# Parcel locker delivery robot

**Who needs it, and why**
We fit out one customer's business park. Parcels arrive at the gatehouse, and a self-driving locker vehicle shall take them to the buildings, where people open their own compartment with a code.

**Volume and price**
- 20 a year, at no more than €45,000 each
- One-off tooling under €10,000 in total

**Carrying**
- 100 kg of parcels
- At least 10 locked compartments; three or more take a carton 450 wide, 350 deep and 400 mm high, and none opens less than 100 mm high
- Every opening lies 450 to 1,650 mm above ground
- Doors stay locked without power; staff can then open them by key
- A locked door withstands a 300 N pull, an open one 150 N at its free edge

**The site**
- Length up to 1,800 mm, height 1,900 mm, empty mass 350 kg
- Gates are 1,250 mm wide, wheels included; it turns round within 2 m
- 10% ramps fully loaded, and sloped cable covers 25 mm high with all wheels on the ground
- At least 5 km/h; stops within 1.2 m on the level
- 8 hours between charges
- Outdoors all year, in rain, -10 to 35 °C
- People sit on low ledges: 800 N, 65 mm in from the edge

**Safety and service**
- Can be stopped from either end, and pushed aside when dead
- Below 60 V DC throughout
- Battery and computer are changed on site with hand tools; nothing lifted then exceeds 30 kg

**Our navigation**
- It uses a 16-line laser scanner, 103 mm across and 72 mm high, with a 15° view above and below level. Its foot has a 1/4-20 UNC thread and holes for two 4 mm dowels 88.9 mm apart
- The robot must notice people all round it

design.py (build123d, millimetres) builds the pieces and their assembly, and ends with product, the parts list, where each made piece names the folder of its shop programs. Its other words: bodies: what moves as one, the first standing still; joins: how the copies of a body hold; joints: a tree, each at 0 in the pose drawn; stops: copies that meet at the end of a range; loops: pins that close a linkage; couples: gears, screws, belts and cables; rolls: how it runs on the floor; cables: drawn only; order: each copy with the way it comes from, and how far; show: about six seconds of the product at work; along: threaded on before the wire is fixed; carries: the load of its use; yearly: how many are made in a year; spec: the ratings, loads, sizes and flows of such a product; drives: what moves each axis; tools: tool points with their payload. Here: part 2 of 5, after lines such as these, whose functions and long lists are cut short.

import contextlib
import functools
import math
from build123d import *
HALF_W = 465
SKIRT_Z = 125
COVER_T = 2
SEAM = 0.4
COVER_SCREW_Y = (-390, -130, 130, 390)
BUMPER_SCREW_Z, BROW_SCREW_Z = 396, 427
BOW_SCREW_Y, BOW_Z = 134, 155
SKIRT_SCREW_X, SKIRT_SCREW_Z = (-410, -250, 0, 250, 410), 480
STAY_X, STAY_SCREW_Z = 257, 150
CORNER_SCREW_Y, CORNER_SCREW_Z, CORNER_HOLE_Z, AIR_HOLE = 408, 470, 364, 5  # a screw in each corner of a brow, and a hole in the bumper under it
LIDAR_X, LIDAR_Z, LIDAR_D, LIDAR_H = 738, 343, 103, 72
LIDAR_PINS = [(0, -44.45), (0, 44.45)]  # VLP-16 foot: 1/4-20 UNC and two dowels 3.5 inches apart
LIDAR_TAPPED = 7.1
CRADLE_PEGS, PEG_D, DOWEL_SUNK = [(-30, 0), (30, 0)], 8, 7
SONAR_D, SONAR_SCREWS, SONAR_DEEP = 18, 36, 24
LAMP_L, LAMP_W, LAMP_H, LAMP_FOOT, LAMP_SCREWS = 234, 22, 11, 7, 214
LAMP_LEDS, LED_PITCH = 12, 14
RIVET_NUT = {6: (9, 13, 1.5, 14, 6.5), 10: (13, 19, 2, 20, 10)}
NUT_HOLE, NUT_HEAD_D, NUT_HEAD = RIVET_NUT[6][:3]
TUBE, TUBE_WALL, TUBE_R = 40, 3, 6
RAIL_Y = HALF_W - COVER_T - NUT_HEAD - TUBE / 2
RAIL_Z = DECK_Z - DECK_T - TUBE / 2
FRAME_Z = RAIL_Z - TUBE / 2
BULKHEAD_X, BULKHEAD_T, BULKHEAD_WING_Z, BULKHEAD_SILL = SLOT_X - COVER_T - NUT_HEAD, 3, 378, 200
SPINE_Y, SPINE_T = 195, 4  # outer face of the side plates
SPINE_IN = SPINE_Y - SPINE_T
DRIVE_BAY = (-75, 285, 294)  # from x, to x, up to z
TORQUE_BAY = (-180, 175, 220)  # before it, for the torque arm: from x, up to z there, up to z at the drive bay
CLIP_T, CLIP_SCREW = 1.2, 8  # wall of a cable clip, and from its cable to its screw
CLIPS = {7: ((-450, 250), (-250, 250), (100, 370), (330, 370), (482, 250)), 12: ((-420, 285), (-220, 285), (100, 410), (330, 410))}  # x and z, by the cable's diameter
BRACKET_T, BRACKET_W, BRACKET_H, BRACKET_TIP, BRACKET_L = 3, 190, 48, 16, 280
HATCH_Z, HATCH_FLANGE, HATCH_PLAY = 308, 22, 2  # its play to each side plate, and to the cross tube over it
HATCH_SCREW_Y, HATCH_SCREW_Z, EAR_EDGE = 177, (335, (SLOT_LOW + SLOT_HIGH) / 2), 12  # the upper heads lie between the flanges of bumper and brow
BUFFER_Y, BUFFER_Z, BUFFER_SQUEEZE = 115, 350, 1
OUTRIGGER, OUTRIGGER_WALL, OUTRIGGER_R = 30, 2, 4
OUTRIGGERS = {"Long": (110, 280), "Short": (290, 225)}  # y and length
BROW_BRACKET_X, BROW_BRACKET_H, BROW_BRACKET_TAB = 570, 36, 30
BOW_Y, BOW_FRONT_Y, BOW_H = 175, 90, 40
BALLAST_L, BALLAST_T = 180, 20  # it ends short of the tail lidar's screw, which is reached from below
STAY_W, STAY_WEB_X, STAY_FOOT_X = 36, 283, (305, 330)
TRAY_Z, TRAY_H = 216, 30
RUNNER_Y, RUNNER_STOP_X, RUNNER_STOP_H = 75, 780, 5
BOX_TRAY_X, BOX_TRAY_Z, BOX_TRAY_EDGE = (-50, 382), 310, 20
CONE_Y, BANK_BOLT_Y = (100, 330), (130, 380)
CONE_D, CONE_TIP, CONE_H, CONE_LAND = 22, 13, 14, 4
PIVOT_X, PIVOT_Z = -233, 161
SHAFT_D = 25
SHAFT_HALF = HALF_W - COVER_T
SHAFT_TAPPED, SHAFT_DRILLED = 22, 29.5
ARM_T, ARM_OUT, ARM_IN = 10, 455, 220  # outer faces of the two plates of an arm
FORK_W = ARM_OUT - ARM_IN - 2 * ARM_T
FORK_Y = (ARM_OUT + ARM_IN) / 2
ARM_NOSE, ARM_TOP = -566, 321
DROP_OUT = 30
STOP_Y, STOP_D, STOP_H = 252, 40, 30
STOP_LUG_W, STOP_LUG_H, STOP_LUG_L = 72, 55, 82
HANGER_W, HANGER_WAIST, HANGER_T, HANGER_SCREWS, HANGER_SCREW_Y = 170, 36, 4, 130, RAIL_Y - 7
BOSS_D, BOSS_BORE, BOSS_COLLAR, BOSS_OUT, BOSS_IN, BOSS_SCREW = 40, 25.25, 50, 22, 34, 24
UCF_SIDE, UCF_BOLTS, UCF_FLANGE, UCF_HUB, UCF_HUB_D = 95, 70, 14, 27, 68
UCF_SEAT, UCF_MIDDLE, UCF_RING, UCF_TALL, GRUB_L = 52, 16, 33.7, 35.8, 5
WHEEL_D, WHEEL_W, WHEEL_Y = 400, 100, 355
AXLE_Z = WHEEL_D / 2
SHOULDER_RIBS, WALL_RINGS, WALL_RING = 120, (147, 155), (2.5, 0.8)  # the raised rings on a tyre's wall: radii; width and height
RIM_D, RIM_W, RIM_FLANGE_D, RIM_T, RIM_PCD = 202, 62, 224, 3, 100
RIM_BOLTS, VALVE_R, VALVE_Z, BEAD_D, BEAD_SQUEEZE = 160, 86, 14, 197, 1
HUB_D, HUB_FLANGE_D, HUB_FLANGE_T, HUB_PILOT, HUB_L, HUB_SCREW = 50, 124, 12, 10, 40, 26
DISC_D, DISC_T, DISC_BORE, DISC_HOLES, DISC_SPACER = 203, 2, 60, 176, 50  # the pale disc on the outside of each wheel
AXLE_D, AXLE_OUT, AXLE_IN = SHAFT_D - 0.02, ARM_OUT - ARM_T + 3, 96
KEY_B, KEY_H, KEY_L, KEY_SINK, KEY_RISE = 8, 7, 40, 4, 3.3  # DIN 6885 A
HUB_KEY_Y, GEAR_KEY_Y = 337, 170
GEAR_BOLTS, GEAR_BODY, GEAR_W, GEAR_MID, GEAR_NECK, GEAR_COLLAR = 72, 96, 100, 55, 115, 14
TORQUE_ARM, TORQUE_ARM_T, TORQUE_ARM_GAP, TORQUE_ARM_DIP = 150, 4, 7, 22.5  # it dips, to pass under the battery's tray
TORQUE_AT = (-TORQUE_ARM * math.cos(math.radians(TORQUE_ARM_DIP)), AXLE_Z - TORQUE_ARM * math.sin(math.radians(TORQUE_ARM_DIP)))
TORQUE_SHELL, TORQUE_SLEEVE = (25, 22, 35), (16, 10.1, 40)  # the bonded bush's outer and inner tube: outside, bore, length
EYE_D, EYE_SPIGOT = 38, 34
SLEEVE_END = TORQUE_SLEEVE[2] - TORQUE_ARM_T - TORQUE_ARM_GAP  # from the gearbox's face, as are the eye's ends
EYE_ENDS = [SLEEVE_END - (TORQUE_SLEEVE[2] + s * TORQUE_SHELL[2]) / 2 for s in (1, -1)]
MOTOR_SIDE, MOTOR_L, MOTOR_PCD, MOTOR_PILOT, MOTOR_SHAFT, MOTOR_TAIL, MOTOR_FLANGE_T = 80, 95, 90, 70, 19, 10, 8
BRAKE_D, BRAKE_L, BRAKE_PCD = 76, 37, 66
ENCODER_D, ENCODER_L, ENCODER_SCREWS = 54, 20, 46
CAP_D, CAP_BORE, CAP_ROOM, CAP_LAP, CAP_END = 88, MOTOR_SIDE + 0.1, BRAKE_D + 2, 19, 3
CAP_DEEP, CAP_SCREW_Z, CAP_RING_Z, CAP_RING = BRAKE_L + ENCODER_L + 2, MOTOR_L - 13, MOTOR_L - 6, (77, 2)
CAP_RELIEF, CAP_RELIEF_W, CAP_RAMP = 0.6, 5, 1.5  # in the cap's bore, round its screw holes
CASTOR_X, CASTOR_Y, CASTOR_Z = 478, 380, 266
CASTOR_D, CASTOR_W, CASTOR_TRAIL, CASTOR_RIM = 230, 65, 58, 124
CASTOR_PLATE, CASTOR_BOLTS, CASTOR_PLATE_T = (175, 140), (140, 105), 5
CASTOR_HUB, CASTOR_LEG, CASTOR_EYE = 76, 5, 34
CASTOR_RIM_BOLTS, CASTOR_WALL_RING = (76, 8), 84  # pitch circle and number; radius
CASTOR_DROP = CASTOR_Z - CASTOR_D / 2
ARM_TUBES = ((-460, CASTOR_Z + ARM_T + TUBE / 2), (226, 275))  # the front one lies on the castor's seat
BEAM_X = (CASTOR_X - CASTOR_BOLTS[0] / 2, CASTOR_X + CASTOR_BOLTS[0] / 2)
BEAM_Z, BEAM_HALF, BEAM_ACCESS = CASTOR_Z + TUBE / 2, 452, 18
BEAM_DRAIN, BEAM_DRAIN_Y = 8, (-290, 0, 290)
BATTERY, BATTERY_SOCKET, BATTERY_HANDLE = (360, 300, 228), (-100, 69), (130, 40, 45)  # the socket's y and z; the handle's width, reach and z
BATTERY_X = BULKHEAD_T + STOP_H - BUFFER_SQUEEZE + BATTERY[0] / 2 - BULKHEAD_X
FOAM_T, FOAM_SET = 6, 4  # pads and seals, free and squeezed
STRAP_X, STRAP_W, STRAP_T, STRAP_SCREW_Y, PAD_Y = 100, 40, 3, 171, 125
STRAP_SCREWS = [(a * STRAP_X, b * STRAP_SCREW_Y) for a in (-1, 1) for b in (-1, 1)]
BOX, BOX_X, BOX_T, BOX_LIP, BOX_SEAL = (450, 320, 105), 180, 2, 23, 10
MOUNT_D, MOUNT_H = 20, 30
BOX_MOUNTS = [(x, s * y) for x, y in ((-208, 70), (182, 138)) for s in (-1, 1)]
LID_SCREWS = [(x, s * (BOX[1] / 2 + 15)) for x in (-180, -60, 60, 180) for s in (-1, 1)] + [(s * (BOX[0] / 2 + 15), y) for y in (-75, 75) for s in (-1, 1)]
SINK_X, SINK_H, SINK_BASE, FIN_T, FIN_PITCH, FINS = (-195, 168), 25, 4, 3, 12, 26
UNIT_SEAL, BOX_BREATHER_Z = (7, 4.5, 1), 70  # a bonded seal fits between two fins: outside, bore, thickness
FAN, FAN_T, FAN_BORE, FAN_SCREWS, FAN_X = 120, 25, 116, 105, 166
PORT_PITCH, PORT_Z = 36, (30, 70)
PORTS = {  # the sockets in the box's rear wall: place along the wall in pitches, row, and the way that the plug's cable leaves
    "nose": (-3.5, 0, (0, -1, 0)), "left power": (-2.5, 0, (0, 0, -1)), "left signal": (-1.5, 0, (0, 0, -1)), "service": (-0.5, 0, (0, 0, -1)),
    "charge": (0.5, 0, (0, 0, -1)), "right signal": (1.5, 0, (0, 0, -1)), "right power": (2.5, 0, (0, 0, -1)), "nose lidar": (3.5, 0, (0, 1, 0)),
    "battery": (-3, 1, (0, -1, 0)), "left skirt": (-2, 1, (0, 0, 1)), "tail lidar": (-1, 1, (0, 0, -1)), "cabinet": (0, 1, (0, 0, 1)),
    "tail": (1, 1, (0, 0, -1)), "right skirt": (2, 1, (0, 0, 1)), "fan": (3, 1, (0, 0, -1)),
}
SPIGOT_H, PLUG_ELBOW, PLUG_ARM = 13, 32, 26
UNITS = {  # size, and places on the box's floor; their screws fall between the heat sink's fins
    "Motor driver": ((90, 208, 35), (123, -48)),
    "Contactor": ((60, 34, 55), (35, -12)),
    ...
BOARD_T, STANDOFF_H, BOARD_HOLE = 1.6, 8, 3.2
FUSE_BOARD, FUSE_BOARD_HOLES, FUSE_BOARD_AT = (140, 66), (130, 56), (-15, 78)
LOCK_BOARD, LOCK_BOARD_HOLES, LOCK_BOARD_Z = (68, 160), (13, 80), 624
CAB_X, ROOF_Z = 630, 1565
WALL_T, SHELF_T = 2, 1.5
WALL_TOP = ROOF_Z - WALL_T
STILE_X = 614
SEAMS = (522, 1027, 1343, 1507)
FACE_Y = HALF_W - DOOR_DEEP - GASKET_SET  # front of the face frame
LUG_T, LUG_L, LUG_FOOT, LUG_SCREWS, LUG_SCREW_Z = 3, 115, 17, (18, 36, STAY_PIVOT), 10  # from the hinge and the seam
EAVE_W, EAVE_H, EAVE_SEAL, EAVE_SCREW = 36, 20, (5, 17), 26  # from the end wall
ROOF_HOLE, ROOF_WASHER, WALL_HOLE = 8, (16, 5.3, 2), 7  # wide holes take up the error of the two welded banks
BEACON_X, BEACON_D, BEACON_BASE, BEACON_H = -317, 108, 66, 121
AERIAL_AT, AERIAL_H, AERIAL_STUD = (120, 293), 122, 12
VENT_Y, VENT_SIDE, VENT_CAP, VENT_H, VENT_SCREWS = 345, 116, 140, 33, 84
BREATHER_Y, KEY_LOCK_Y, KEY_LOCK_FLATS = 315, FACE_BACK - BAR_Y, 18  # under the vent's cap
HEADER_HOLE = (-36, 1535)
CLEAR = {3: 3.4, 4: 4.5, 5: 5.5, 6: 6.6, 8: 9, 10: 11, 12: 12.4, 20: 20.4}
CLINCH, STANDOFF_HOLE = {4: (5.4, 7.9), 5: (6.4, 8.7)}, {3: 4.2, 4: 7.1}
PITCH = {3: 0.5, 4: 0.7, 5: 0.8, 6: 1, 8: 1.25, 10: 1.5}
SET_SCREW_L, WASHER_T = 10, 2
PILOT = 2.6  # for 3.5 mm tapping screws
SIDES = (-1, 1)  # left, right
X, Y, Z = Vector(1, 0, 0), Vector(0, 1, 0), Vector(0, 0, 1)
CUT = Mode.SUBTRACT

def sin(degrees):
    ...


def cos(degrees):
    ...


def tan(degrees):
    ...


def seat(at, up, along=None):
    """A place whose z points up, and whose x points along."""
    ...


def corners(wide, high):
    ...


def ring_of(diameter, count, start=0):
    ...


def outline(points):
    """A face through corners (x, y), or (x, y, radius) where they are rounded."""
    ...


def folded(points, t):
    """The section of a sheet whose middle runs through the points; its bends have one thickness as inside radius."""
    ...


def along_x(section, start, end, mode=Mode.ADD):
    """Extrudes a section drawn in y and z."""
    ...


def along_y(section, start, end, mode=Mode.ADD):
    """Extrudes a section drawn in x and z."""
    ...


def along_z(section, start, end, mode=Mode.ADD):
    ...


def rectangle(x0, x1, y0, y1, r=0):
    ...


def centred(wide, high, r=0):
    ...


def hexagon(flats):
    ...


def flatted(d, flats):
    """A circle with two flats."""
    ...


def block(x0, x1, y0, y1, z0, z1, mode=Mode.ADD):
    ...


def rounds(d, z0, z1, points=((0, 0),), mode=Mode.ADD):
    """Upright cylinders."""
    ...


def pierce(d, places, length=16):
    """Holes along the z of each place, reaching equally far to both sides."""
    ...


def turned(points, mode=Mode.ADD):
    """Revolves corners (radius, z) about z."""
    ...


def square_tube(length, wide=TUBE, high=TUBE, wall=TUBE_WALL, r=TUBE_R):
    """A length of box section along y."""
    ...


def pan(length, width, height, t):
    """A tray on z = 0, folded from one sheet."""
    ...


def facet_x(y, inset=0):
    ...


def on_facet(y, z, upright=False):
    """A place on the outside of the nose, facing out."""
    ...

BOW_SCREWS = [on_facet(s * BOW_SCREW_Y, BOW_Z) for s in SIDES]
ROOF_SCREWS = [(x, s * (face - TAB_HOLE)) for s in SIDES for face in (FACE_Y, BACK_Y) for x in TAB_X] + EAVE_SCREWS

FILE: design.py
def make_roof():
    """One sheet over both banks, folded down into the headers over the doors; its underside is z = 0."""
    y, z, drop = HALF_W - WALL_T / 2, WALL_T / 2, SEAMS[-1] + LUG_T / 2 + 0.5 - WALL_TOP
    with BuildPart() as roof:
        along_x(folded([(-y, drop), (-y, z), (y, z), (y, drop)], WALL_T), SEAM - STILE_X, STILE_X - SEAM)
        block(-CAB_X, CAB_X, 3 * WALL_T - HALF_W, HALF_W - 3 * WALL_T, 0, WALL_T)
        for s in SIDES:  # ears that cover the stiles, with a relief beside each fold
            along_z(rectangle(s * (STILE_X + WALL_T), s * CAB_X, -HALF_W, HALF_W, 2 * WALL_T), 0, WALL_T)
        rounds(ROOF_HOLE, 0, WALL_T, ROOF_SCREWS, CUT)
        rounds(CLEAR[20], 0, WALL_T, [(BEACON_X, 0), (0, -BREATHER_Y), (0, BREATHER_Y)], CUT)
        rounds(CLEAR[12], 0, WALL_T, [AERIAL_AT, (0, 0)], CUT)
        for s in SIDES:
            along_z(Pos(0, s * KEY_LOCK_Y) * flatted(CLEAR[20], KEY_LOCK_FLATS + 0.4), 0, WALL_T, CUT)
        pierce(AIR_HOLE, [seat((s * HEADER_HOLE[0], -s * y, HEADER_HOLE[1] - WALL_TOP), Y) for s in SIDES])
        rounds(CLEAR[4], 0, WALL_T, [(x, y + s * VENT_Y) for s in SIDES for x, y in corners(VENT_SCREWS, VENT_SCREWS)], CUT)
    return roof.part


VENT_SEAT = VENT_H - 3


def make_vent_collar():
    """A flared screen round the breather and the key lock. Air passes between its rim and the cap; the roof under it is closed, and water leaves by two notches."""
    rim, foot = VENT_SEAT - 5, VENT_SIDE - 8
    with BuildPart() as collar:
        loft([centred(foot, foot, 4), Pos(0, 0, rim) * centred(VENT_SIDE, VENT_SIDE, 4)])
        loft([centred(foot - 6, foot - 6, 2), Pos(0, 0, rim) * centred(VENT_SIDE - 6, VENT_SIDE - 6, 2)], mode=CUT)
        block(-12, 12, -VENT_SIDE, VENT_SIDE, 0, 3, CUT)
        block(1 - foot / 2, foot / 2 - 1, -2, 2, 0, 14)
        rounds(16, 0, VENT_SEAT)
        rounds(9, VENT_SEAT - 20, VENT_SEAT, mode=CUT)
        for x, y in corners(VENT_SCREWS, VENT_SCREWS):
            block(x, math.copysign(foot / 2 - 1, x), y - 2, y + 2, 0, 14)
        rounds(10, 0, VENT_SEAT, corners(VENT_SCREWS, VENT_SCREWS))
        rounds(PILOT, 0, 14, corners(VENT_SCREWS, VENT_SCREWS), CUT)
    return collar.part


def make_vent_cap():
    with BuildPart() as cap:
        along_z(centred(VENT_CAP, VENT_CAP, 5), -7, VENT_H - VENT_SEAT)
        fillet(cap.edges().group_by(Axis.Z)[-1], 2)
        along_z(centred(VENT_CAP - 6, VENT_CAP - 6, 2), -7, 0, CUT)
        rounds(14, -4, 0, corners(VENT_SCREWS, VENT_SCREWS))  # sockets for the collar's posts
        rounds(10.6, -4, 0, corners(VENT_SCREWS, VENT_SCREWS), CUT)
        rounds(CLEAR[8], 0, VENT_H, mode=CUT)
    return cap.part


def make_centring_cone():
    """Finds a bank as it is lowered, and holds the deck down"""
    with BuildPart() as cone:
        turned([(CLEAR[6] / 2, 0), (CONE_D / 2, 0), (CONE_D / 2, CONE_LAND), (CONE_TIP / 2, CONE_H), (CLEAR[6] / 2, CONE_H)])
    return cone.part


# Welded frame

def make_deck_rail():
    """Lies along its own y, with the skirt on its +x wall and a hanger under it; of the holes for that, the unused pair drains it."""
    with BuildPart() as rail:
        square_tube(2 * CAB_X)
        pierce(NUT_HOLE, [seat((TUBE / 2, y, SKIRT_SCREW_Z - RAIL_Z), X) for y in SKIRT_SCREW_X], 8)
        pierce(NUT_HOLE, [Pos(HANGER_SCREW_Y - RAIL_Y, a * PIVOT_X + b * HANGER_SCREWS / 2, -TUBE / 2) for a in SIDES for b in SIDES], 8)
    return rail.part


def cross_tube(d, ys):
    with BuildPart() as tube:
        square_tube(2 * RAIL_Y - TUBE)
        pierce(d, [Pos(0, s * y, TUBE / 2) for s in SIDES for y in ys], 8)
    return tube.part


def make_end_cross_tube():
    return cross_tube(RIVET_NUT[10][0], BANK_BOLT_Y)


def make_middle_cross_tube():
    return cross_tube(NUT_HOLE, CONE_Y)


def outrigger(length):
    """Carries the deck's ledge at nose and tail, should somebody lean or sit on it."""
    with BuildPart() as tube:
        square_tube(length, OUTRIGGER, OUTRIGGER, OUTRIGGER_WALL, OUTRIGGER_R)
    return tube.part


def make_long_outrigger():
    return outrigger(OUTRIGGERS["Long"][1])


def make_short_outrigger():
    return outrigger(OUTRIGGERS["Short"][1])


def make_brow_bracket():
    """Carries a corner of a brow from the deck rail; turned over it serves the other side."""
    inset, y = COVER_T + NUT_HEAD + BRACKET_T / 2, RAIL_Y - (TUBE + BRACKET_T) / 2
    tab = [(facet_x(at, inset), at) for at in (y, y - BROW_BRACKET_TAB)]
    with BuildPart() as bracket:
        along_z(folded([(-BROW_BRACKET_X, y), *tab], BRACKET_T), -BROW_BRACKET_H / 2, BROW_BRACKET_H / 2)
        pierce(NUT_HOLE, [on_facet(CORNER_SCREW_Y, 0)])
    return bracket.part


def beam_window():
    """The beam bears on its upper edge."""
    return rectangle(-TUBE / 2 - 0.3, TUBE / 2 + 0.3, -TUBE / 2 - 0.6, TUBE / 2, TUBE_R)


def make_side_plate():
    """A gearmotor slides inward off its axle through the bay, torque arm and all, while the bogie stays on the robot."""
    (x0, x1, top), (front, low, high) = DRIVE_BAY, TORQUE_BAY
    end = BULKHEAD_X - BULKHEAD_T
    with BuildPart() as plate:
        along_y(outline([(-end, SKIRT_Z), (front, SKIRT_Z, 10), (front, low, 20), (x0, high, 10), (x0, top, 20), (x1, top, 20), (x1, SKIRT_Z, 10),
                         (end, SKIRT_Z), (end, FRAME_Z), (-end, FRAME_Z)]), -SPINE_T / 2, SPINE_T / 2)
        along_y(Pos(BEAM_X[0], BEAM_Z) * beam_window(), -SPINE_T, SPINE_T, CUT)
        pierce(BOSS_D + 0.4, [seat((PIVOT_X, 0, PIVOT_Z), Y)])
        pierce(CLEAR[6], [seat((x, 0, STAY_SCREW_Z), Y) for x in STAY_FOOT_X])
        pierce(4, [seat((x, 0, z - d / 2 - CLIP_SCREW), Y) for d, places in CLIPS.items() for x, z in places])
    return plate.part


def cover_nuts(ys):
    return [seat((-BULKHEAD_X, y, z), -X) for y in ys for z in (BUMPER_SCREW_Z, BROW_SCREW_Z)]


WING_NUTS, HATCH_NUTS = cover_nuts(COVER_SCREW_Y[::3]), cover_nuts(COVER_SCREW_Y[1:3])
HATCH_SCREWS = {s: [seat((-BULKHEAD_X, s * HATCH_SCREW_Y, z), -X) for z in HATCH_SCREW_Z] for s in SIDES}
EAR_Z = sum(HATCH_SCREW_Z) / 2
BUFFERS = [seat((BULKHEAD_T - BULKHEAD_X, s * BUFFER_Y, BUFFER_Z), -X) for s in SIDES]


def make_bulkhead():
    """Its wings close the lidar slot; the battery slides out through the front one, the electronics box through the rear one."""
    wing, leg, way = HALF_W - COVER_T - SEAM, SPINE_Y + 18, SPINE_IN + 1
    half = [(SPINE_Y, SKIRT_Z), (SPINE_Y, BULKHEAD_SILL - 35, 10), (leg, BULKHEAD_SILL, 10), (leg, BULKHEAD_WING_Z, 10), (wing, BULKHEAD_WING_Z, 3), (wing, FRAME_Z),
            (way, FRAME_Z), (way, BULKHEAD_SILL, 10)]
    with BuildPart() as plate:
        along_x(outline(half + [(-y, *rest) for y, *rest in half[::-1]]), -BULKHEAD_X, BULKHEAD_T - BULKHEAD_X)
        pierce(NUT_HOLE, WING_NUTS)
    return plate.part


def make_hatch():
    """Closes a bulkhead and carries the lidar. It stands free between the side plates, and is screwed from the front onto their ears."""
    x, end, half = BULKHEAD_T / 2 - BULKHEAD_X, HATCH_FLANGE - BULKHEAD_X, SPINE_IN - HATCH_PLAY
    low, high = HATCH_Z + BULKHEAD_T / 2, FRAME_Z - HATCH_PLAY - BULKHEAD_T / 2
    with BuildPart() as hatch:
        along_y(folded([(end, low), (x, low), (x, high), (end, high)], BULKHEAD_T), -half, half)
        pierce(NUT_HOLE, HATCH_NUTS)
        pierce(CLEAR[6] + 1, HATCH_SCREWS[-1] + HATCH_SCREWS[1])
        pierce(CLEAR[8], BUFFERS)
    return hatch.part


def make_hatch_ear():
    """Welded from behind on a side plate, clear of the way of battery and box; turned over it serves the other side."""
    x, tip, half = BULKHEAD_T + NUT_HEAD - BULKHEAD_X, HATCH_SCREW_Y - EAR_EDGE, HATCH_SCREW_Z[1] - EAR_Z + EAR_EDGE
    with BuildPart() as ear:
        along_x(outline([(tip, -half, 8), (SPINE_IN, -half), (SPINE_IN, half), (tip, half, 8)]), x, x + BRACKET_T)
        pierce(NUT_HOLE, [Pos(0, 0, -EAR_Z) * screw for screw in HATCH_SCREWS[1]])
    return ear.part


def make_castor_beam():
    with BuildPart() as beam:
        square_tube(2 * BEAM_HALF)
        for d, z in ((CLEAR[10], -TUBE / 2), (BEAM_ACCESS, TUBE / 2)):  # the screws' heads pass the upper wall
            pierce(d, [Pos(0, a * CASTOR_Y + b * CASTOR_BOLTS[1] / 2, z) for a in SIDES for b in SIDES])
        pierce(BEAM_DRAIN, [Pos(0, y, -TUBE / 2) for y in BEAM_DRAIN_Y])
    return beam.part


def make_beam_cap():
    with BuildPart() as cap:
        along_y(centred(CASTOR_BOLTS[0] + TUBE, TUBE, TUBE_R), -BRACKET_T / 2, BRACKET_T / 2)
    return cap.part


def make_gusset():
    """Holds the rearmost castor beam, in line with a side plate; the beam's middle is its origin."""
    back = BULKHEAD_X - BEAM_X[1]
    with BuildPart() as gusset:
        along_y(outline([(back, -85), (32, -30, 10), (32, 32, 10), (back, 42)]), -SPINE_T / 2, SPINE_T / 2)
        along_y(beam_window(), -SPINE_T, SPINE_T, CUT)
    return gusset.part


def channel(wide, high, t):
    """The section of an open channel standing on its back."""
    y = (wide - t) / 2
    return folded([(-y, high), (-y, t / 2), (y, t / 2), (y, high)], t)


def make_lidar_bracket():
    """Welded to the hatch at x = 0; its flanges rise toward it as gussets."""
    x = LIDAR_X - BULKHEAD_X
    with BuildPart() as bracket:
        along_x(channel(BRACKET_W, BRACKET_H, BRACKET_T), 0, BRACKET_L)
        along_y(outline([(0, BRACKET_H), (BRACKET_L, BRACKET_TIP), (BRACKET_L, BRACKET_H)]), -BRACKET_W, BRACKET_W, CUT)
        rounds(7, 0, BRACKET_T, [(x, 0)], CUT)
        rounds(PEG_D + 0.5, 0, BRACKET_T, [(x + a, b) for a, b in CRADLE_PEGS], CUT)
    return bracket.part


def make_bumper_bow():
    inset = COVER_T + NUT_HEAD + BRACKET_T / 2
    half = [(-BULKHEAD_X, BOW_Y), (facet_x(BOW_Y, inset), BOW_Y), (facet_x(BOW_FRONT_Y, inset), BOW_FRONT_Y)]
    with BuildPart() as bow:
        along_z(folded(half + [(x, -y) for x, y in half[::-1]], BRACKET_T), BOW_Z - BOW_H / 2, BOW_Z + BOW_H / 2)
        pierce(NUT_HOLE, BOW_SCREWS)
    return bow.part


def make_ballast_plate():
    """Fills the tail's bumper bow behind the bulkhead, and keeps the rear castors down when somebody sits on the nose"""
    with BuildPart() as plate:
        along_z(centred(BALLAST_L, 2 * BOW_Y - BRACKET_T), -BALLAST_T / 2, BALLAST_T / 2)
    return plate.part


def make_skirt_stay():
    """Steadies the skirt's lower corner from the side plate; turned over it serves the other side."""
    foot, tab = SPINE_Y + BRACKET_T / 2, HALF_W - COVER_T - NUT_HEAD - BRACKET_T / 2
    with BuildPart() as stay:
        along_z(folded([(STAY_FOOT_X[1] + 12, foot), (STAY_WEB_X, foot), (STAY_WEB_X, tab), (STAY_X - 2 * NUT_HOLE, tab)], BRACKET_T), -STAY_W / 2, STAY_W / 2)
        pierce(CLEAR[6], [seat((x, foot, 0), Y) for x in STAY_FOOT_X])
        pierce(NUT_HOLE, [seat((STAY_X, tab, 0), Y)])
    return stay.part


def make_battery_tray():
    """The battery slides in over its front edge, which is folded down, and stops at its rear one, which is folded up."""
    x, z = (BATTERY[0] + BRACKET_T) / 2, BRACKET_T / 2
    with BuildPart() as tray:
        along_y(folded([(-x - BRACKET_T, -TRAY_H), (-x - BRACKET_T, z), (x, z), (x, TRAY_H)], BRACKET_T), -SPINE_IN, SPINE_IN)
        along_z(centred(130, 220, 25), 0, BRACKET_T, CUT)
        rounds(CLEAR[6], 0, BRACKET_T, STRAP_SCREWS, CUT)
    return tray.part


def make_battery_runner():
    """From the tray to the bumper bow: the battery is drawn out on two of them, as far as their noses."""
    tray, tip, bow = BATTERY_X - BATTERY[0] / 2 - 2 * BRACKET_T, facet_x(BOW_FRONT_Y, COVER_T + NUT_HEAD), BOW_Z + BOW_H / 2
    nose, belly = TRAY_Z + RUNNER_STOP_H, BULKHEAD_SILL - 10
    with BuildPart() as runner:
        along_y(outline([(tray, TRAY_Z), (-RUNNER_STOP_X, TRAY_Z), (-RUNNER_STOP_X, nose), (tip, nose, 3), (tip, bow), (tip + 30, bow, 10), (tip + 90, belly, 10),
                         (-BULKHEAD_X, belly, 2), (-BULKHEAD_X, BULKHEAD_SILL), (tray, BULKHEAD_SILL)]), -SPINE_T / 2, SPINE_T / 2)
    return runner.part


def make_box_tray():
    """Carries the electronics box and keeps the spray off it. The fan blows up through it into the fins, and the air leaves at both ends."""
    (front, rear), z, edge = BOX_TRAY_X, -BRACKET_T / 2, -BOX_TRAY_EDGE
    with BuildPart() as tray:
        along_y(folded([(front, edge), (front, z), (rear, z), (rear, edge)], BRACKET_T), -SPINE_IN, SPINE_IN)
        rounds(FAN_BORE, -BRACKET_T, 0, [(FAN_X, 0)], CUT)
        rounds(4, -BRACKET_T, 0, [(FAN_X + x, y) for x, y in corners(FAN_SCREWS, FAN_SCREWS)], CUT)
        rounds(CLEAR[6], -BRACKET_T, 0, [(BOX_X + x, y) for x, y in BOX_MOUNTS], CUT)
    return tray.part


def make_stop_lug():
    with BuildPart() as lug:
        along_y(channel(STOP_LUG_W, STOP_LUG_H, SPINE_T), 0, STOP_LUG_L)
        rounds(CLEAR[8], 0, SPINE_T, [(0, STOP_Y - SPINE_Y)], CUT)
    return lug.part


def stop_face(x, z, swing):
    """The rubber stop's face: over the middle of the arm's tube at (x, z), which meets it with its outer corner at the end of the swing."""
    out, up = abs(x - PIVOT_X) + TUBE / 2 - TUBE_R, z - PIVOT_Z + TUBE / 2 - TUBE_R
    middle = PIVOT_X + (x - PIVOT_X) * cos(swing) + (z + TUBE / 2 - PIVOT_Z) * sin(swing)
    return Pos(round(middle), 0, PIVOT_Z + out * sin(abs(swing)) + up * cos(swing) + TUBE_R)


def make_pivot_boss():
    """Its shoulder, at z = 0, lies on the outside of the side plate."""
    bore, r, collar = BOSS_BORE / 2, BOSS_D / 2, BOSS_COLLAR / 2
    with BuildPart() as boss:
        turned([(bore + 0.5, -BOSS_IN), (r - 1, -BOSS_IN), (r, 1 - BOSS_IN), (r, 0), (collar, 0), (collar, BOSS_OUT - 1), (collar - 1, BOSS_OUT), (bore + 0.5, BOSS_OUT), (bore, BOSS_OUT - 0.5), (bore, 0.5 - BOSS_IN)])
        pierce(8, [seat((r, 0, -BOSS_SCREW), X)], BOSS_D)
    return boss.part


def make_pivot_hanger():
    """Carries the deck rail on the end of the pivot shaft, outside the bogie arm; its waist clears the bearing's screws, and its window the skirt's sensor."""
    y, z, half, shoulder = HALF_W - COVER_T - (HANGER_T + 1) / 2, FRAME_Z - NUT_HEAD - HANGER_T / 2, HANGER_W / 2, 335
    side = [(HANGER_WAIST / 2, PIVOT_Z - 22, 16), (HANGER_WAIST / 2, PIVOT_Z + 52, 20), (half, shoulder)]
    with BuildPart() as hanger:
        along_x(folded([(y, shoulder), (y, z), (HANGER_SCREW_Y - 13, z)], HANGER_T), -half, half)
        along_y(outline(side + [(-x, *rest) for x, *rest in side[::-1]]), y - HANGER_T / 2, y + HANGER_T / 2)
        along_y(outline([(0, 235, 8), (half - 23, shoulder + 10, 20), (half - 23, 410, 10), (23 - half, 410, 10), (23 - half, shoulder + 10, 20)]), y - HANGER_T, y + HANGER_T, CUT)
        pierce(SHAFT_D + 0.5, [seat((0, y, PIVOT_Z), Y)])
        pierce(CLEAR[6] + 1, [Pos(s * HANGER_SCREWS / 2, HANGER_SCREW_Y, z) for s in SIDES])
    return hanger.part


def make_pivot_shaft():
    """Stands still in two bosses and two hangers; the skirts are screwed to its ends."""
    core = (10 - PITCH[10]) / 2
    with BuildPart() as shaft:
        rounds(SHAFT_D, -SHAFT_HALF, SHAFT_HALF)
        chamfer(shaft.edges().filter_by(GeomType.CIRCLE), 1)
        for s in SIDES:
            hole = [(0, 0), (5, 0), (5, SHAFT_TAPPED), (core, SHAFT_TAPPED), (core, SHAFT_DRILLED - core / tan(59)), (0, SHAFT_DRILLED)]
            turned([(r, s * (SHAFT_HALF - deep)) for r, deep in hole], CUT)
    return shaft.part


# Bogie arms and drive wheels

BEARING_AT = ((PIVOT_X, PIVOT_Z), (0, AXLE_Z))


def make_arm_plate():
    """Four alike: castor at the nose, pivot at the knee, a drop-out for the drive axle, and a tail for the rear tube."""
    knee, (tail, tube), slot = PIVOT_X - 50, ARM_TUBES[1], DROP_OUT / 2
    with BuildPart() as plate:
        along_y(outline([(ARM_NOSE, ARM_TOP, 6), (ARM_NOSE, CASTOR_Z, 3), (-365, CASTOR_Z, 70), (knee, 202, 30), (knee, 111, 10), (-215, 98, 60), (72, 130, 40),
                         (tail + 26, tube - 26, 8), (tail + 26, tube + 26, 8), (70, 274, 100), (-190, 256, 150), (-335, ARM_TOP, 40)]), -ARM_T / 2, ARM_T / 2)
        along_y(outline([(92, 178, 10), (184, 232, 6), (184, 256, 6), (92, 247, 10)]), -ARM_T, ARM_T, CUT)
        along_y(outline([(-slot - 8, 110), (slot + 8, 110), (slot, 136), (slot, AXLE_Z + slot, slot - 1), (-slot, AXLE_Z + slot, slot - 1), (-slot, 136)]), -ARM_T, ARM_T, CUT)
        pierce(40, [seat((PIVOT_X, 0, PIVOT_Z), Y)])
        pierce(CLEAR[10], [seat((x + a, 0, z + b), Y) for x, z in BEARING_AT for a, b in corners(UCF_BOLTS, UCF_BOLTS)])
        pierce(10, [seat((TORQUE_AT[0], 0, TORQUE_AT[1]), Y)])
    return plate.part


def make_arm_tube():
    with BuildPart() as tube:
        square_tube(FORK_W)
    return tube.part


def make_castor_seat():
    """The plate between the arm's noses that the castor is bolted under; its middle is its origin."""
    with BuildPart() as plate:
        along_z(centred(2 * (-CASTOR_X - ARM_NOSE) - 4, FORK_W), 0, ARM_T)
        rounds(CLEAR[10], 0, ARM_T, [(x, y + FORK_Y - CASTOR_Y) for x, y in corners(*CASTOR_BOLTS)], CUT)
    return plate.part


def key_slot(z0, z1, mode):
    """A round-ended slot along z, sunk in the +x side of the axle."""
    with BuildSketch(Plane.YZ.offset(SHAFT_D / 2 - KEY_SINK)) as slot:
        with Locations((0, (z0 + z1) / 2)):
            SlotOverall(z1 - z0, KEY_B, rotation=90)
    extrude(slot.sketch, amount=KEY_H, mode=mode)


AXLE_L = AXLE_OUT - AXLE_IN
AXLE_KEYWAYS = [(y - KEY_L / 2 - AXLE_IN, y + KEY_L / 2 - AXLE_IN) for y in (HUB_KEY_Y, GEAR_KEY_Y)]


def make_axle():
    """Its inner end is z = 0"""
    with BuildPart() as axle:
        rounds(AXLE_D, 0, AXLE_L)
        chamfer(axle.edges().filter_by(GeomType.CIRCLE), 1)
        for z0, z1 in AXLE_KEYWAYS:
            key_slot(z0, z1, CUT)
    return axle.part


def make_hub():
    """The rim lies on z = 0 and is centred by the pilot"""
    bore, r, flange = SHAFT_D / 2, HUB_D / 2, HUB_FLANGE_D / 2
    with BuildPart() as hub:
        turned([(bore + 0.5, HUB_PILOT), (r - 1, HUB_PILOT), (r, HUB_PILOT - 1), (r, 0), (flange - 1, 0), (flange, -1), (flange, 1 - HUB_FLANGE_T), (flange - 1, -HUB_FLANGE_T),
                (r, -HUB_FLANGE_T), (r, 1 - HUB_L), (r - 1, -HUB_L), (bore + 0.5, -HUB_L), (bore, 0.5 - HUB_L), (bore, HUB_PILOT - 0.5)])
        block(0, SHAFT_D / 2 + KEY_RISE, -KEY_B / 2, KEY_B / 2, -HUB_L, HUB_PILOT, CUT)
        rounds(8, -HUB_FLANGE_T, 0, ring_of(RIM_PCD, 4, 45), CUT)
        pierce(8, [seat((r, 0, -HUB_SCREW), X), seat((0, r, -HUB_SCREW), Y)], HUB_D)
    return hub.part


def make_wheel_disc():
    """Keeps stones out of the rim's dish; the valve is reached through its large hole."""
    with BuildPart() as disc:
        rounds(DISC_D, 0, DISC_T)
        rounds(DISC_BORE, 0, DISC_T, mode=CUT)
        rounds(CLEAR[8], 0, DISC_T, ring_of(RIM_BOLTS, 4, 45), CUT)
        rounds(6, 0, DISC_T, ring_of(DISC_HOLES, 24, 7.5)[1:-1], CUT)
        rounds(20, 0, DISC_T, [(VALVE_R, 0)], CUT)
    return disc.part


def make_torque_arm():
    """The gearbox rides on the axle alone; this keeps it from turning, through a bonded bush. Four of its eight holes serve each side"""
    half, end = GEAR_BODY / 2, EYE_D / 2 + 8
    side = [(half, half, half - 1), (-half / 4, half, half), (-TORQUE_ARM - end, end - 3, end - 1)]
    with BuildPart() as arm:
        along_z(outline(side + [(x, -y, r) for x, y, r in side[::-1]]), -TORQUE_ARM_T, 0)
        rounds(42, -TORQUE_ARM_T, 0, mode=CUT)
        rounds(CLEAR[8], -TORQUE_ARM_T, 0, ring_of(GEAR_BOLTS, 8, TORQUE_ARM_DIP), CUT)
        rounds(EYE_SPIGOT + 0.3, -TORQUE_ARM_T, 0, [(-TORQUE_ARM, 0)], CUT)
    return arm.part


def make_torque_eye():
    """Holds the bush over its whole length. Its shoulder, at z = 0, lies on the torque arm"""
    bore, r, spigot, (low, high) = TORQUE_SHELL[0] / 2, EYE_D / 2, EYE_SPIGOT / 2, EYE_ENDS
    with BuildPart() as eye:
        turned([(bore + 1, low), (spigot - 0.5, low), (spigot, low + 0.5), (spigot, 0), (r, 0), (r, high - 0.5), (r - 0.5, high), (bore + 1, high), (bore, high - 1), (bore, low + 1)])
    return eye.part

def make_brake_cap():
    """Seals brake and encoder against spray, on an O-ring round the motor's tail, which ends at z = 0.
    Its screw holes open into a relief, so that their edges pass the ring without touching it"""
    r, bore, room, top = CAP_D / 2, CAP_BORE / 2, CAP_ROOM / 2, CAP_DEEP + CAP_END
    wide, holes = bore + CAP_RELIEF, CAP_SCREW_Z - MOTOR_L
    low, high = holes - CAP_RELIEF_W / 2, holes + CAP_RELIEF_W / 2
    with BuildPart() as cap:
        turned([(0, top), (r - 1, top), (r, top - 1), (r, -CAP_LAP), (wide, -CAP_LAP), (bore, CAP_RAMP - CAP_LAP), (bore, 0), (room, 0), (room, CAP_DEEP), (0, CAP_DEEP)])
        turned([(bore, low - CAP_RAMP), (wide, low), (wide, high), (bore, high + CAP_RAMP)], CUT)
        pierce(CLEAR[4], [seat((s * r, 0, holes), X) for s in SIDES])
    return cap.part


# Battery straps and electronics box

def make_battery_strap():
    """Presses two foam pads on the battery; it is screwed down from under the tray."""
    t = STRAP_T
    y, top, foot = BATTERY[1] / 2 + 1.5 * t, BATTERY[2] + FOAM_SET + t / 2, NUT_HEAD + t / 2
    half = [(STRAP_SCREW_Y + 2 * NUT_HOLE, foot), (y, foot), (y, top)]
    with BuildPart() as strap:
        along_x(folded(half + [(-a, b) for a, b in half[::-1]], t), -STRAP_W / 2, STRAP_W / 2)
        pierce(NUT_HOLE, [Pos(0, s * STRAP_SCREW_Y, foot) for s in SIDES])
    return strap.part


def unit_holes(size):
    """Two tapped holes in the foot of a small unit, four in a large one."""
    long, wide, _ = size
    return corners(long - 16, wide - 16) if wide > 100 else [(s * (long / 2 - 8), 0) for s in SIDES]


UNIT_SCREWS = [(x + a, y + b) for size, *places in UNITS.values() for x, y in places for a, b in unit_holes(size)]
FUSE_BOARD_POSTS = [(FUSE_BOARD_AT[0] + a, FUSE_BOARD_AT[1] + b) for a, b in corners(*FUSE_BOARD_HOLES)]
BOX_PORTS = {name: seat((BOX[0] / 2, k * PORT_PITCH, PORT_Z[row]), X, way) for name, (k, row, way) in PORTS.items()}
BOX_BREATHER = seat((-BOX[0] / 2, 0, BOX_BREATHER_Z), -X)  # under the rim, behind the battery


def make_electronics_box():
    # The slits at its corners are welded shut with the rim, and drawn open as folded
    with BuildPart() as box:
        pan(BOX[0], BOX[1], BOX[2] - BOX_T, BOX_T)
        rounds(CLEAR[4], 0, BOX_T, UNIT_SCREWS, CUT)
        rounds(STANDOFF_HOLE[3], 0, BOX_T, FUSE_BOARD_POSTS, CUT)
        rounds(CLEAR[6], 0, BOX_T, BOX_MOUNTS, CUT)
        pierce(CLEAR[20], [*BOX_PORTS.values(), BOX_BREATHER])
    return box.part


def fin_section():
    """The heat sink's section, as corners in y and z; its face is z = 0."""
    fins = [(k - (FINS - 1) / 2) * FIN_PITCH for k in range(FINS)]
    comb = [(y + a * FIN_T / 2, -deep) for y in fins for a, deep in ((-1, SINK_BASE), (-1, SINK_H), (1, SINK_H), (1, SINK_BASE))]
    return [(comb[0][0], 0), *comb[1:-1], (comb[-1][0], 0)]


def make_heat_sink():
    """Every unit is screwed to it through the box's floor, on heat paste; each screw has a bonded seal under its head."""
    with BuildPart() as sink:
        along_x(outline(fin_section()), *SINK_X)
        rounds(CLEAR[4], -SINK_BASE, 0, UNIT_SCREWS, CUT)
    return sink.part


def round_the_box(out, r):
    return centred(BOX[0] + 2 * out, BOX[1] + 2 * out, r)


def make_box_rim():
    """An unbroken seat for the gasket; its standoffs stop the lid at the right squeeze."""
    with BuildPart() as rim:
        along_z(round_the_box(BOX_LIP, 8), 0, BOX_T)
        along_z(round_the_box(-2 * BOX_T, 3), 0, BOX_T, CUT)
        rounds(STANDOFF_HOLE[4], 0, BOX_T, LID_SCREWS, CUT)
    return rim.part


def make_box_gasket():
    """Lies inside the lid's screws."""
    with BuildPart() as gasket:
        along_z(round_the_box(BOX_SEAL - BOX_T, 8), 0, FOAM_T)
        along_z(round_the_box(-BOX_T, 3), 0, FOAM_T, CUT)
    return gasket.part


def make_box_lid():
    with BuildPart() as lid:
        along_z(round_the_box(BOX_LIP, 8), 0, BOX_T)
        rounds(CLEAR[4], 0, BOX_T, LID_SCREWS, CUT)
    return lid.part


def bare_board(size, holes):
    with BuildPart() as board:
        along_z(centred(*size), 0, BOARD_T)
        rounds(BOARD_HOLE, 0, BOARD_T, corners(*holes), CUT)
    return board.part


def make_fuse_board():
    return bare_board(FUSE_BOARD, FUSE_BOARD_HOLES)


def make_lock_board():
    return bare_board(LOCK_BOARD, LOCK_BOARD_HOLES)


# Bought running gear

def make_bearing_housing():
    with BuildPart() as housing:
        along_z(centred(UCF_SIDE, UCF_SIDE, (UCF_SIDE - UCF_BOLTS) / 2), 0, UCF_FLANGE)
        turned([(0, UCF_FLANGE), (UCF_HUB_D / 2, UCF_FLANGE), (UCF_HUB_D / 2 - 3, UCF_HUB), (0, UCF_HUB)])
        with Locations(seat((0, UCF_HUB_D / 2, (UCF_FLANGE + UCF_HUB) / 2 + 1), Y)):  # grease nipple
            Cylinder(3, 14)
        rounds(UCF_SEAT, 0, UCF_HUB, mode=CUT)
        rounds(UCF_SEAT, UCF_MIDDLE - 8.5, UCF_MIDDLE + 8.5)  # outer ring and seals
        rounds(UCF_RING + 0.1, 0, UCF_HUB, mode=CUT)
        rounds(12, 0, UCF_FLANGE, corners(UCF_BOLTS, UCF_BOLTS), CUT)
    return housing.part


GRUBS = [Rot(0, 0, turn) * seat((SHAFT_D / 2 + GRUB_L, 0, UCF_TALL - 5), X) for turn in (120, 240)]


def make_bearing_ring():
    """The long inner ring, tapped for two grub screws."""
    with BuildPart() as ring:
        rounds(UCF_RING, 1.7, UCF_TALL)
        rounds(SHAFT_D, 0, UCF_TALL, mode=CUT)
        pierce(6, GRUBS)
    return ring.part


def wall_ring(r, half):
    """A raised ring on both walls of a tyre."""
    wide, high = WALL_RING
    turned([(r - wide / 2, -half - high), (r + wide / 2, -half - high), (r + wide / 2, half + high), (r - wide / 2, half + high)])


def make_drive_tyre():
    """Its beads are tight on the rim, whose halves also squeeze them; 3 bar in the tube then presses them on the flanges."""
    r, bead, half, shoulder = WHEEL_D / 2, BEAD_D / 2, WHEEL_W / 2, 42
    side = [(bead, RIM_W / 2 + BEAD_SQUEEZE), (RIM_FLANGE_D / 2 + 1, RIM_W / 2 + BEAD_SQUEEZE), (RIM_FLANGE_D / 2 + 20, half, 30), (r, half, shoulder)]
    with BuildPart() as tyre:
        turned(side + [(a, -b, *c) for a, b, *c in side[::-1]])
        for z in (-24, -9, 9, 24):  # tread grooves
            turned([(r - 7, z - 1.5), (r + 1, z - 1.5), (r + 1, z + 1.5), (r - 7, z + 1.5)], CUT)
        for ring in WALL_RINGS:
            wall_ring(ring, half)
        with PolarLocations(r - shoulder, SHOULDER_RIBS):  # the ribs stand between notches
            with Locations(*[Pos(shoulder * cos(55), 0, s * (half - shoulder + shoulder * sin(55))) * Rot(0, -s * 55, 0) for s in SIDES]):
                Box(6, 4, 36, mode=CUT)
        with Locations(seat(((VALVE_R + bead) / 2, 0, VALVE_Z), X)):  # the tube's bent valve
            Cylinder(3, bead - VALVE_R + 4)
        rounds(7, VALVE_Z - 4, VALVE_Z + 26, [(VALVE_R, 0)])
    return tyre.part


def make_rim_half():
    bead, t = RIM_D / 2, RIM_T
    with BuildPart() as rim:
        turned([(HUB_D / 2 + 0.05, 0), (bead, 0, 2 * t), (bead, RIM_W / 2), (RIM_FLANGE_D / 2, RIM_W / 2), (RIM_FLANGE_D / 2, RIM_W / 2 + t), (bead - t, RIM_W / 2 + t, t), (bead - t, t, t), (HUB_D / 2 + 0.05, t)])
        rounds(CLEAR[8], 0, t, ring_of(RIM_PCD, 4, 45) + ring_of(RIM_BOLTS, 4, 45), CUT)
        block(VALVE_R - 6, bead + 1, -5, 5, 0, VALVE_Z + 5, CUT)
    return rim.part


def make_key():
    with BuildPart() as key:
        with BuildSketch():
            SlotOverall(KEY_L, KEY_B)
        extrude(amount=KEY_H)
    return key.part


def make_disc_spacer():
    with BuildPart() as spacer:
        along_z(hexagon(13), 0, DISC_SPACER)
        shank(8, 16)
        rounds(8, DISC_SPACER - 14, DISC_SPACER, mode=CUT)
    return spacer.part


def make_torque_bush():
    """The rubber, bonded between sleeve and shell: 0.7 MPa on the sleeve at the rated torque, 1.6 at the peak."""
    return make_sleeve(TORQUE_SHELL[1], TORQUE_SLEEVE[0], *EYE_ENDS)


def make_torque_shell():
    """Sold oversize, for a reamed eye."""
    return make_sleeve(TORQUE_SHELL[0] + 0.06, TORQUE_SHELL[1], *EYE_ENDS)


def make_torque_sleeve():
    outside, bore, length = TORQUE_SLEEVE
    return make_sleeve(outside, bore, SLEEVE_END - length, SLEEVE_END)


def make_o_ring(bore, cord):
    with BuildPart() as ring:
        Torus((bore + cord) / 2, cord / 2)
    return ring.part


# The gearbox stands on its face at z = 0, with the axle along z and the motor toward +x

def motor_face():
    return seat((GEAR_NECK, 0, GEAR_MID), X, Y)


def make_gearbox_housing():
    with BuildPart() as housing:
        along_z(centred(GEAR_BODY, GEAR_BODY, 14), 0, GEAR_W)
        with Locations(motor_face()):
            rounds(MOTOR_SIDE - 4, GEAR_BODY / 2 - GEAR_NECK - 5, 0)
            with Locations((0, 0, -7)):
                Box(MOTOR_SIDE, MOTOR_SIDE, 14)
            rounds(MOTOR_PILOT, -4, 0, mode=CUT)
            rounds(30.2, -GEAR_NECK, 0, mode=CUT)
            rounds(42.2, -56.1, -43.9, mode=CUT)
            rounds(5, -14, 0, ring_of(MOTOR_PCD, 4, 45), CUT)
        rounds(84, 14, GEAR_W - 14, mode=CUT)
        rounds(40.2, 0, GEAR_W, mode=CUT)
        rounds(8, 0, 12, ring_of(GEAR_BOLTS, 4), CUT)
    return housing.part


COLLAR_SCREW = seat((-SHAFT_D / 2 - SET_SCREW_L, 0, GEAR_W + GEAR_COLLAR / 2), -X)


def make_gearbox_output():
    """The hollow shaft with its crown wheel, and a collar for a set screw."""
    end = GEAR_W + GEAR_COLLAR
    with BuildPart() as output:
        rounds(40, 1, end)
        rounds(46, 14.1, GEAR_W - 14.1)
        rounds(80, GEAR_MID - 30, GEAR_MID - 15.5)
        rounds(SHAFT_D, 0, end, mode=CUT)
        block(0, SHAFT_D / 2 + KEY_RISE, -KEY_B / 2, KEY_B / 2, 0, end, CUT)
        pierce(8, [COLLAR_SCREW], 3 * SET_SCREW_L)
    return output.part


# The motor's flange is z = 0 and its leads leave toward +y

def keyed_bore(d, key, z0, z1):
    rounds(d, z0, z1, mode=CUT)
    block(-key / 2, key / 2, 0, d / 2 + key / 2, z0, z1, CUT)


def make_gearbox_input():
    with BuildPart() as pinion:
        rounds(30, 24 - GEAR_NECK, -6)
        rounds(42, -56, -44)
        keyed_bore(MOTOR_SHAFT, 6, -38, -6)
    return pinion.part


MOTOR_PLUGS = ((28, MOTOR_SIDE / 2 + 12), (56, MOTOR_SIDE / 2 + 12))  # power, then Hall sensors with brake and encoder
CAP_SCREWS = [seat((s * CAP_D / 2, 0, CAP_SCREW_Z), X * s) for s in SIDES]


def make_motor_stator():
    with BuildPart() as stator:
        along_z(centred(MOTOR_SIDE, MOTOR_SIDE, 6), 0, MOTOR_L - CAP_LAP - 2)
        along_z(centred(MOTOR_SIDE - 6, MOTOR_SIDE - 6), MOTOR_FLANGE_T, MOTOR_L, CUT)
        rounds(MOTOR_PILOT, -3, MOTOR_L)
        rounds(MOTOR_SIDE, MOTOR_FLANGE_T, MOTOR_L)
        for x, y in ring_of(MOTOR_PCD + 12, 4, 45):  # flutes for the flange screws
            block(x - 10, x + 10, y - 10, y + 10, MOTOR_FLANGE_T, MOTOR_L - CAP_LAP - 2, CUT)
        with Locations(*[seat((0, y - 8, z), Y) for z, y in MOTOR_PLUGS]):
            Cylinder(9, 16)
        rounds(45, 14, MOTOR_L - 14, mode=CUT)
        rounds(MOTOR_SHAFT + 1.2, -3, MOTOR_L, mode=CUT)
        rounds(CLEAR[5], 0, MOTOR_FLANGE_T, ring_of(MOTOR_PCD, 4, 45), CUT)
        rounds(4, MOTOR_L - 11, MOTOR_L, BRAKE_SCREWS, CUT)
        turned([(CAP_RING[0] / 2, CAP_RING_Z - 1.35), (MOTOR_SIDE, CAP_RING_Z - 1.35), (MOTOR_SIDE, CAP_RING_Z + 1.35), (CAP_RING[0] / 2, CAP_RING_Z + 1.35)], CUT)
        pierce(4, CAP_SCREWS, 24)
    return stator.part


BRAKE_SCREWS = ring_of(BRAKE_PCD, 3, 90)
ENCODER_FLAT = MOTOR_TAIL / 2 - 0.5


def make_motor_rotor():
    with BuildPart() as rotor:
        rounds(MOTOR_SHAFT, -35, 0)
        rounds(MOTOR_SHAFT + 1, -3, MOTOR_L)
        rounds(44, 15, MOTOR_L - 15)
        rounds(MOTOR_TAIL, MOTOR_L, MOTOR_L + BRAKE_L + 14)
        block(-MOTOR_TAIL, MOTOR_TAIL, ENCODER_FLAT, MOTOR_TAIL, MOTOR_L + BRAKE_L, MOTOR_L + BRAKE_L + 14, CUT)
        block(-3, 3, 0, MOTOR_SHAFT / 2 + 2.5, -33, -8)  # keys
        block(-1.5, 1.5, 0, MOTOR_TAIL / 2 + 1.2, MOTOR_L + 5, MOTOR_L + 19)
    return rotor.part


def make_brake_body():
    """Flange, armature plate and coil; springs close it when the current fails."""
    with BuildPart() as body:
        rounds(BRAKE_D, 0, BRAKE_L)
        chamfer(body.edges().group_by(Axis.Z)[-1], 1)
        block(-6, 6, -BRAKE_D / 2, 8 - BRAKE_D / 2, 0, BRAKE_L, CUT)  # way for the leads
        rounds(55, 4.9, 10.6, mode=CUT)
        rounds(18.4, 0, BRAKE_L, mode=CUT)
        rounds(4.3, 0, BRAKE_L, BRAKE_SCREWS, CUT)
        rounds(3, BRAKE_L - 9, BRAKE_L, ring_of(ENCODER_SCREWS, 2), CUT)
    return body.part


def make_brake_disc():
    with BuildPart() as disc:
        rounds(54, 5, 10.5)
        rounds(18, 5, 19)
        keyed_bore(MOTOR_TAIL, 3, 5, 19)
    return disc.part


def make_encoder_case():
    with BuildPart() as case:
        rounds(ENCODER_D, 0, 3)
        rounds(ENCODER_D - 16, 0, ENCODER_L)
        rounds(20.2, 0, ENCODER_L - 3, mode=CUT)
        rounds(33, 6, 10, mode=CUT)
        rounds(CLEAR[3], 0, 3, ring_of(ENCODER_SCREWS, 2), CUT)
    return case.part


def make_encoder_disc():
    with BuildPart() as disc:
        rounds(20, 1, 14)
        rounds(32, 7, 9)
        rounds(MOTOR_TAIL - 0.08, 1, 14, mode=CUT)
        block(-3, 3, ENCODER_FLAT, ENCODER_FLAT + 2, 1, 14)  # the shaft's flat drives it
    return disc.part


# The castor hangs under z = 0 and trails toward +x

CASTOR_CROWN = -CASTOR_PLATE_T - 8


def make_castor_plate():
    with BuildPart() as plate:
        along_z(centred(*CASTOR_PLATE, 14), -CASTOR_PLATE_T, 0)
        turned([(0, 0), (58, 0), (58, -CASTOR_PLATE_T), (52, CASTOR_CROWN + 0.1), (12, CASTOR_CROWN + 0.1), (12, CASTOR_CROWN - 9.1), (20, CASTOR_CROWN - 9.1), (17, CASTOR_CROWN - 14), (0, CASTOR_CROWN - 14)])
        rounds(CLEAR[10], -CASTOR_PLATE_T, 0, corners(*CASTOR_BOLTS), CUT)
    return plate.part


def make_castor_fork():
    top, eye, outer = CASTOR_CROWN, CASTOR_EYE, CASTOR_HUB / 2 + CASTOR_LEG
    x, z = CASTOR_TRAIL, -CASTOR_DROP
    with BuildPart() as fork:
        along_y(outline([(-56, top - 2), (56, top - 2), (x + eye, z + 30, 150), (x + eye, z - eye, eye - 1), (x - eye, z - eye, eye - 1), (x - eye, z + 62, 70), (-10, top - 28, 50), (-56, top - 14, 6)]), -outer, outer)
        along_x(rectangle(-CASTOR_HUB / 2, CASTOR_HUB / 2, -CASTOR_Z, top - 9, 8), -CASTOR_D, CASTOR_D, CUT)
        turned([(0, top), (62, top, 3), (62, top - 8), (0, top - 8)])
        rounds(24.2, top - 9, top, mode=CUT)
        pierce(12, [seat((x, 0, z), Y)], 2 * outer)
    return fork.part


def make_castor_axle():
    """Along z, with the inner rings of the wheel's bearings."""
    outer = CASTOR_HUB / 2 + CASTOR_LEG
    with BuildPart() as axle:
        rounds(12, -outer - 13, outer)
        rounds(20, -CASTOR_HUB / 2, CASTOR_HUB / 2)
        along_z(hexagon(18), outer, outer + 7.5)
        along_z(hexagon(18), -outer - 10, -outer)
    return axle.part


def make_castor_rim():
    r = CASTOR_RIM / 2
    side = [(10.1, CASTOR_HUB / 2 - 0.3), (24, CASTOR_HUB / 2 - 0.3), (26, 6), (r - 16, 6), (r - 10, 27), (r + 4, 27), (r + 4, 24), (r - 6, 24)]
    with BuildPart() as rim:
        turned(side + [(a, -b) for a, b in side[::-1]])
        for x, y in ring_of(*CASTOR_RIM_BOLTS):  # bolts of the split rim
            along_z(Pos(x, y) * hexagon(12), -12, 12)
    return rim.part


def make_castor_tyre():
    r, bead, half = CASTOR_D / 2, CASTOR_RIM / 2 - 6, CASTOR_W / 2
    side = [(bead, 24), (bead + 11, 24), (bead + 19, half, 12), (r, half, 24)]
    with BuildPart() as tyre:
        turned(side + [(a, -b, *c) for a, b, *c in side[::-1]])
        wall_ring(CASTOR_WALL_RING, half)
        for s in SIDES:
            for turn in (25, 45, 65):  # grooves round the shoulders
                revolve(Plane.XZ * (Pos(r - 24 + 24 * cos(turn), s * (half - 24 + 24 * sin(turn))) * Rot(0, 0, s * turn) * centred(4, 2)), Axis.Z, mode=CUT)
    return tyre.part


def make_rubber_stop():
    """Hangs by its stud from z = 0."""
    with BuildPart() as stop:
        turned([(0, 23), (4, 23), (4, 0), (STOP_D / 2, 0), (STOP_D / 2, -STOP_H, 1), (0, -STOP_H)])
    return stop.part


def make_rubber_mount():
    with BuildPart() as mount:
        rounds(MOUNT_D, 0, MOUNT_H)
        rounds(6, MOUNT_H, MOUNT_H + 18)
        rounds(6, 0, 6, mode=CUT)
    return mount.part


def make_beam_plug():
    r = BEAM_ACCESS / 2
    with BuildPart() as plug:
        turned([(0, 1.5), (r + 2.5, 1.5, 1), (r + 2.5, 0), (r, 0), (r, -TUBE_WALL), (r + 0.7, -TUBE_WALL), (r - 1, -TUBE_WALL - 3), (r - 2.5, -TUBE_WALL - 3), (r - 2.5, -0.5), (0, -0.5)])
    return plug.part


def make_battery_pad():
    with BuildPart() as pad:
        along_z(centred(STRAP_W, STRAP_W), 0, FOAM_T)
    return pad.part


def make_roof_seal():
    with BuildPart() as seal:
        block(*EAVE_SEAL, -FACE_Y, FACE_Y, 0, FOAM_T)
    return seal.part


# Bought electrics

BATTERY_PORT = seat((-BATTERY[0] / 2, *BATTERY_SOCKET), -X, -Y)


def make_battery():
    """Its handle and its socket for power, charge and data face the nose."""
    (long, wide, high), (grip, reach, z) = BATTERY, BATTERY_HANDLE
    with BuildPart() as battery:
        along_z(centred(long, wide, 12), 0, high)
        fillet(battery.edges().group_by(Axis.Z)[0], 4)
        along_z(centred(long + 4, wide + 4, 14), high - 34, high - 28)  # rim of the lid
        along_z(rectangle(-long / 2 - reach, 12 - long / 2, -grip / 2, grip / 2, 12), z - 6, z + 6)
        along_z(rectangle(10 - long / 2 - reach, -long / 2, 10 - grip / 2, grip / 2 - 10, 4), z - 6, z + 6, CUT)
        with Locations(BATTERY_PORT):
            rounds(26, 0, 3)
            rounds(20, 0, SPIGOT_H)
    return battery.part


def unit(name):
    """A cased unit that is cooled through its foot."""
    long, wide, high = size = UNITS[name][0]
    with BuildPart() as case:
        along_z(centred(long, wide, 3), 0, high)
        rounds(4, 0, 9, unit_holes(size), CUT)
    return case.part


def make_motor_driver():
    return unit("Motor driver")


def make_contactor():
    return unit("Contactor")


def make_fuse_block():
    return unit("Fuse block")


def make_computer():
    return unit("Computer")


def make_router():
    return unit("Router")


def make_converter_24_v():
    return unit("Converter 24 V")


def make_converter_12_v():
    return unit("Converter 12 V")


def make_safety_relay():
    return unit("Safety relay")


def make_inertial_unit():
    return unit("Inertial unit")


def make_lidar_interface():
    return unit("Lidar interface")


def make_release_battery():
    return unit("Release battery")


def make_brake_relay():
    return unit("Brake relay")


def make_charge_relay():
    return unit("Charge relay")


def make_fan():
    """Hangs under z = 0 and blows upward; its rotor is drawn still and as one with the frame"""
    with BuildPart() as fan:
        along_z(centred(FAN, FAN, 6), -FAN_T, 0)
        rounds(FAN_BORE, -FAN_T, 0, mode=CUT)
        rounds(46, -FAN_T, 0)
        with PolarLocations(38, 7):
            with Locations(Pos(0, 0, -FAN_T / 2) * Rot(35, 0, 0)):
                Box(34, 26, 1.5)
        for d in (62, 80, 98):  # finger guard
            turned([(d / 2 - 1, -FAN_T), (d / 2 + 1, -FAN_T), (d / 2 + 1, 2 - FAN_T), (d / 2 - 1, 2 - FAN_T)])
        with Locations(*[Pos(0, 0, 1.5 - FAN_T) * Rot(0, 0, turn) for turn in (0, 90)]):
            Box(FAN - 1, 4, 3)
        rounds(4.3, -FAN_T, 0, corners(FAN_SCREWS, FAN_SCREWS), CUT)
    return fan.part


LIDAR_WINDOW = (13, 51)


def make_lidar_case():
    """Foot and cap, joined by the spindle; the cable leaves toward +x."""
    r, (low, high) = LIDAR_D / 2, LIDAR_WINDOW
    with BuildPart() as case:
        turned([(0, 0), (r, 0, 1), (r, low), (20, low), (20, high), (r, high), (r, LIDAR_H, 4), (0, LIDAR_H)])
        rounds(6.35, 0, LIDAR_TAPPED, mode=CUT)
        rounds(4.1, 0, 5.6, LIDAR_PINS, CUT)
    return case.part


def make_lidar_window():
    with BuildPart() as window:
        rounds(LIDAR_D - 2, *LIDAR_WINDOW)
        rounds(40, *LIDAR_WINDOW, mode=CUT)
    return window.part


def make_sonar():
    """Its face lies 1 proud of the cover's outside, at z = 0; its flange is behind the cover."""
    with BuildPart() as sonar:
        turned([(0, 0.4), (6, 0.4), (6.5, 1), (SONAR_D / 2, 1), (SONAR_D / 2, -SONAR_DEEP), (0, -SONAR_DEEP)])
        along_z(centred(SONAR_SCREWS + 12, 22, 8), -COVER_T - 10, -COVER_T)
        rounds(2.2, -COVER_T - 10, -COVER_T, [(s * SONAR_SCREWS / 2, 0) for s in SIDES], CUT)
    return sonar.part


def make_lamp():
    with BuildPart() as lamp:
        along_z(centred(LAMP_L, LAMP_W, LAMP_W / 2 - 1), 0, LAMP_FOOT)
        along_z(centred(LAMP_SCREWS - 16, LAMP_W - 2, 3), 0, LAMP_H)
        fillet(lamp.edges().group_by(Axis.Z)[-1], 2.5)
        with Locations((0, 0, LAMP_H)):
            with GridLocations(LED_PITCH, 0, LAMP_LEDS, 1):  # a lens over each LED
                Cone(3.5, 2, 0.8, align=(Align.CENTER, Align.CENTER, Align.MIN))
        rounds(4, 0, LAMP_H, [(s * LAMP_SCREWS / 2, 0) for s in SIDES], CUT)
    return lamp.part


LENS_THREAD = BEACON_D - 8
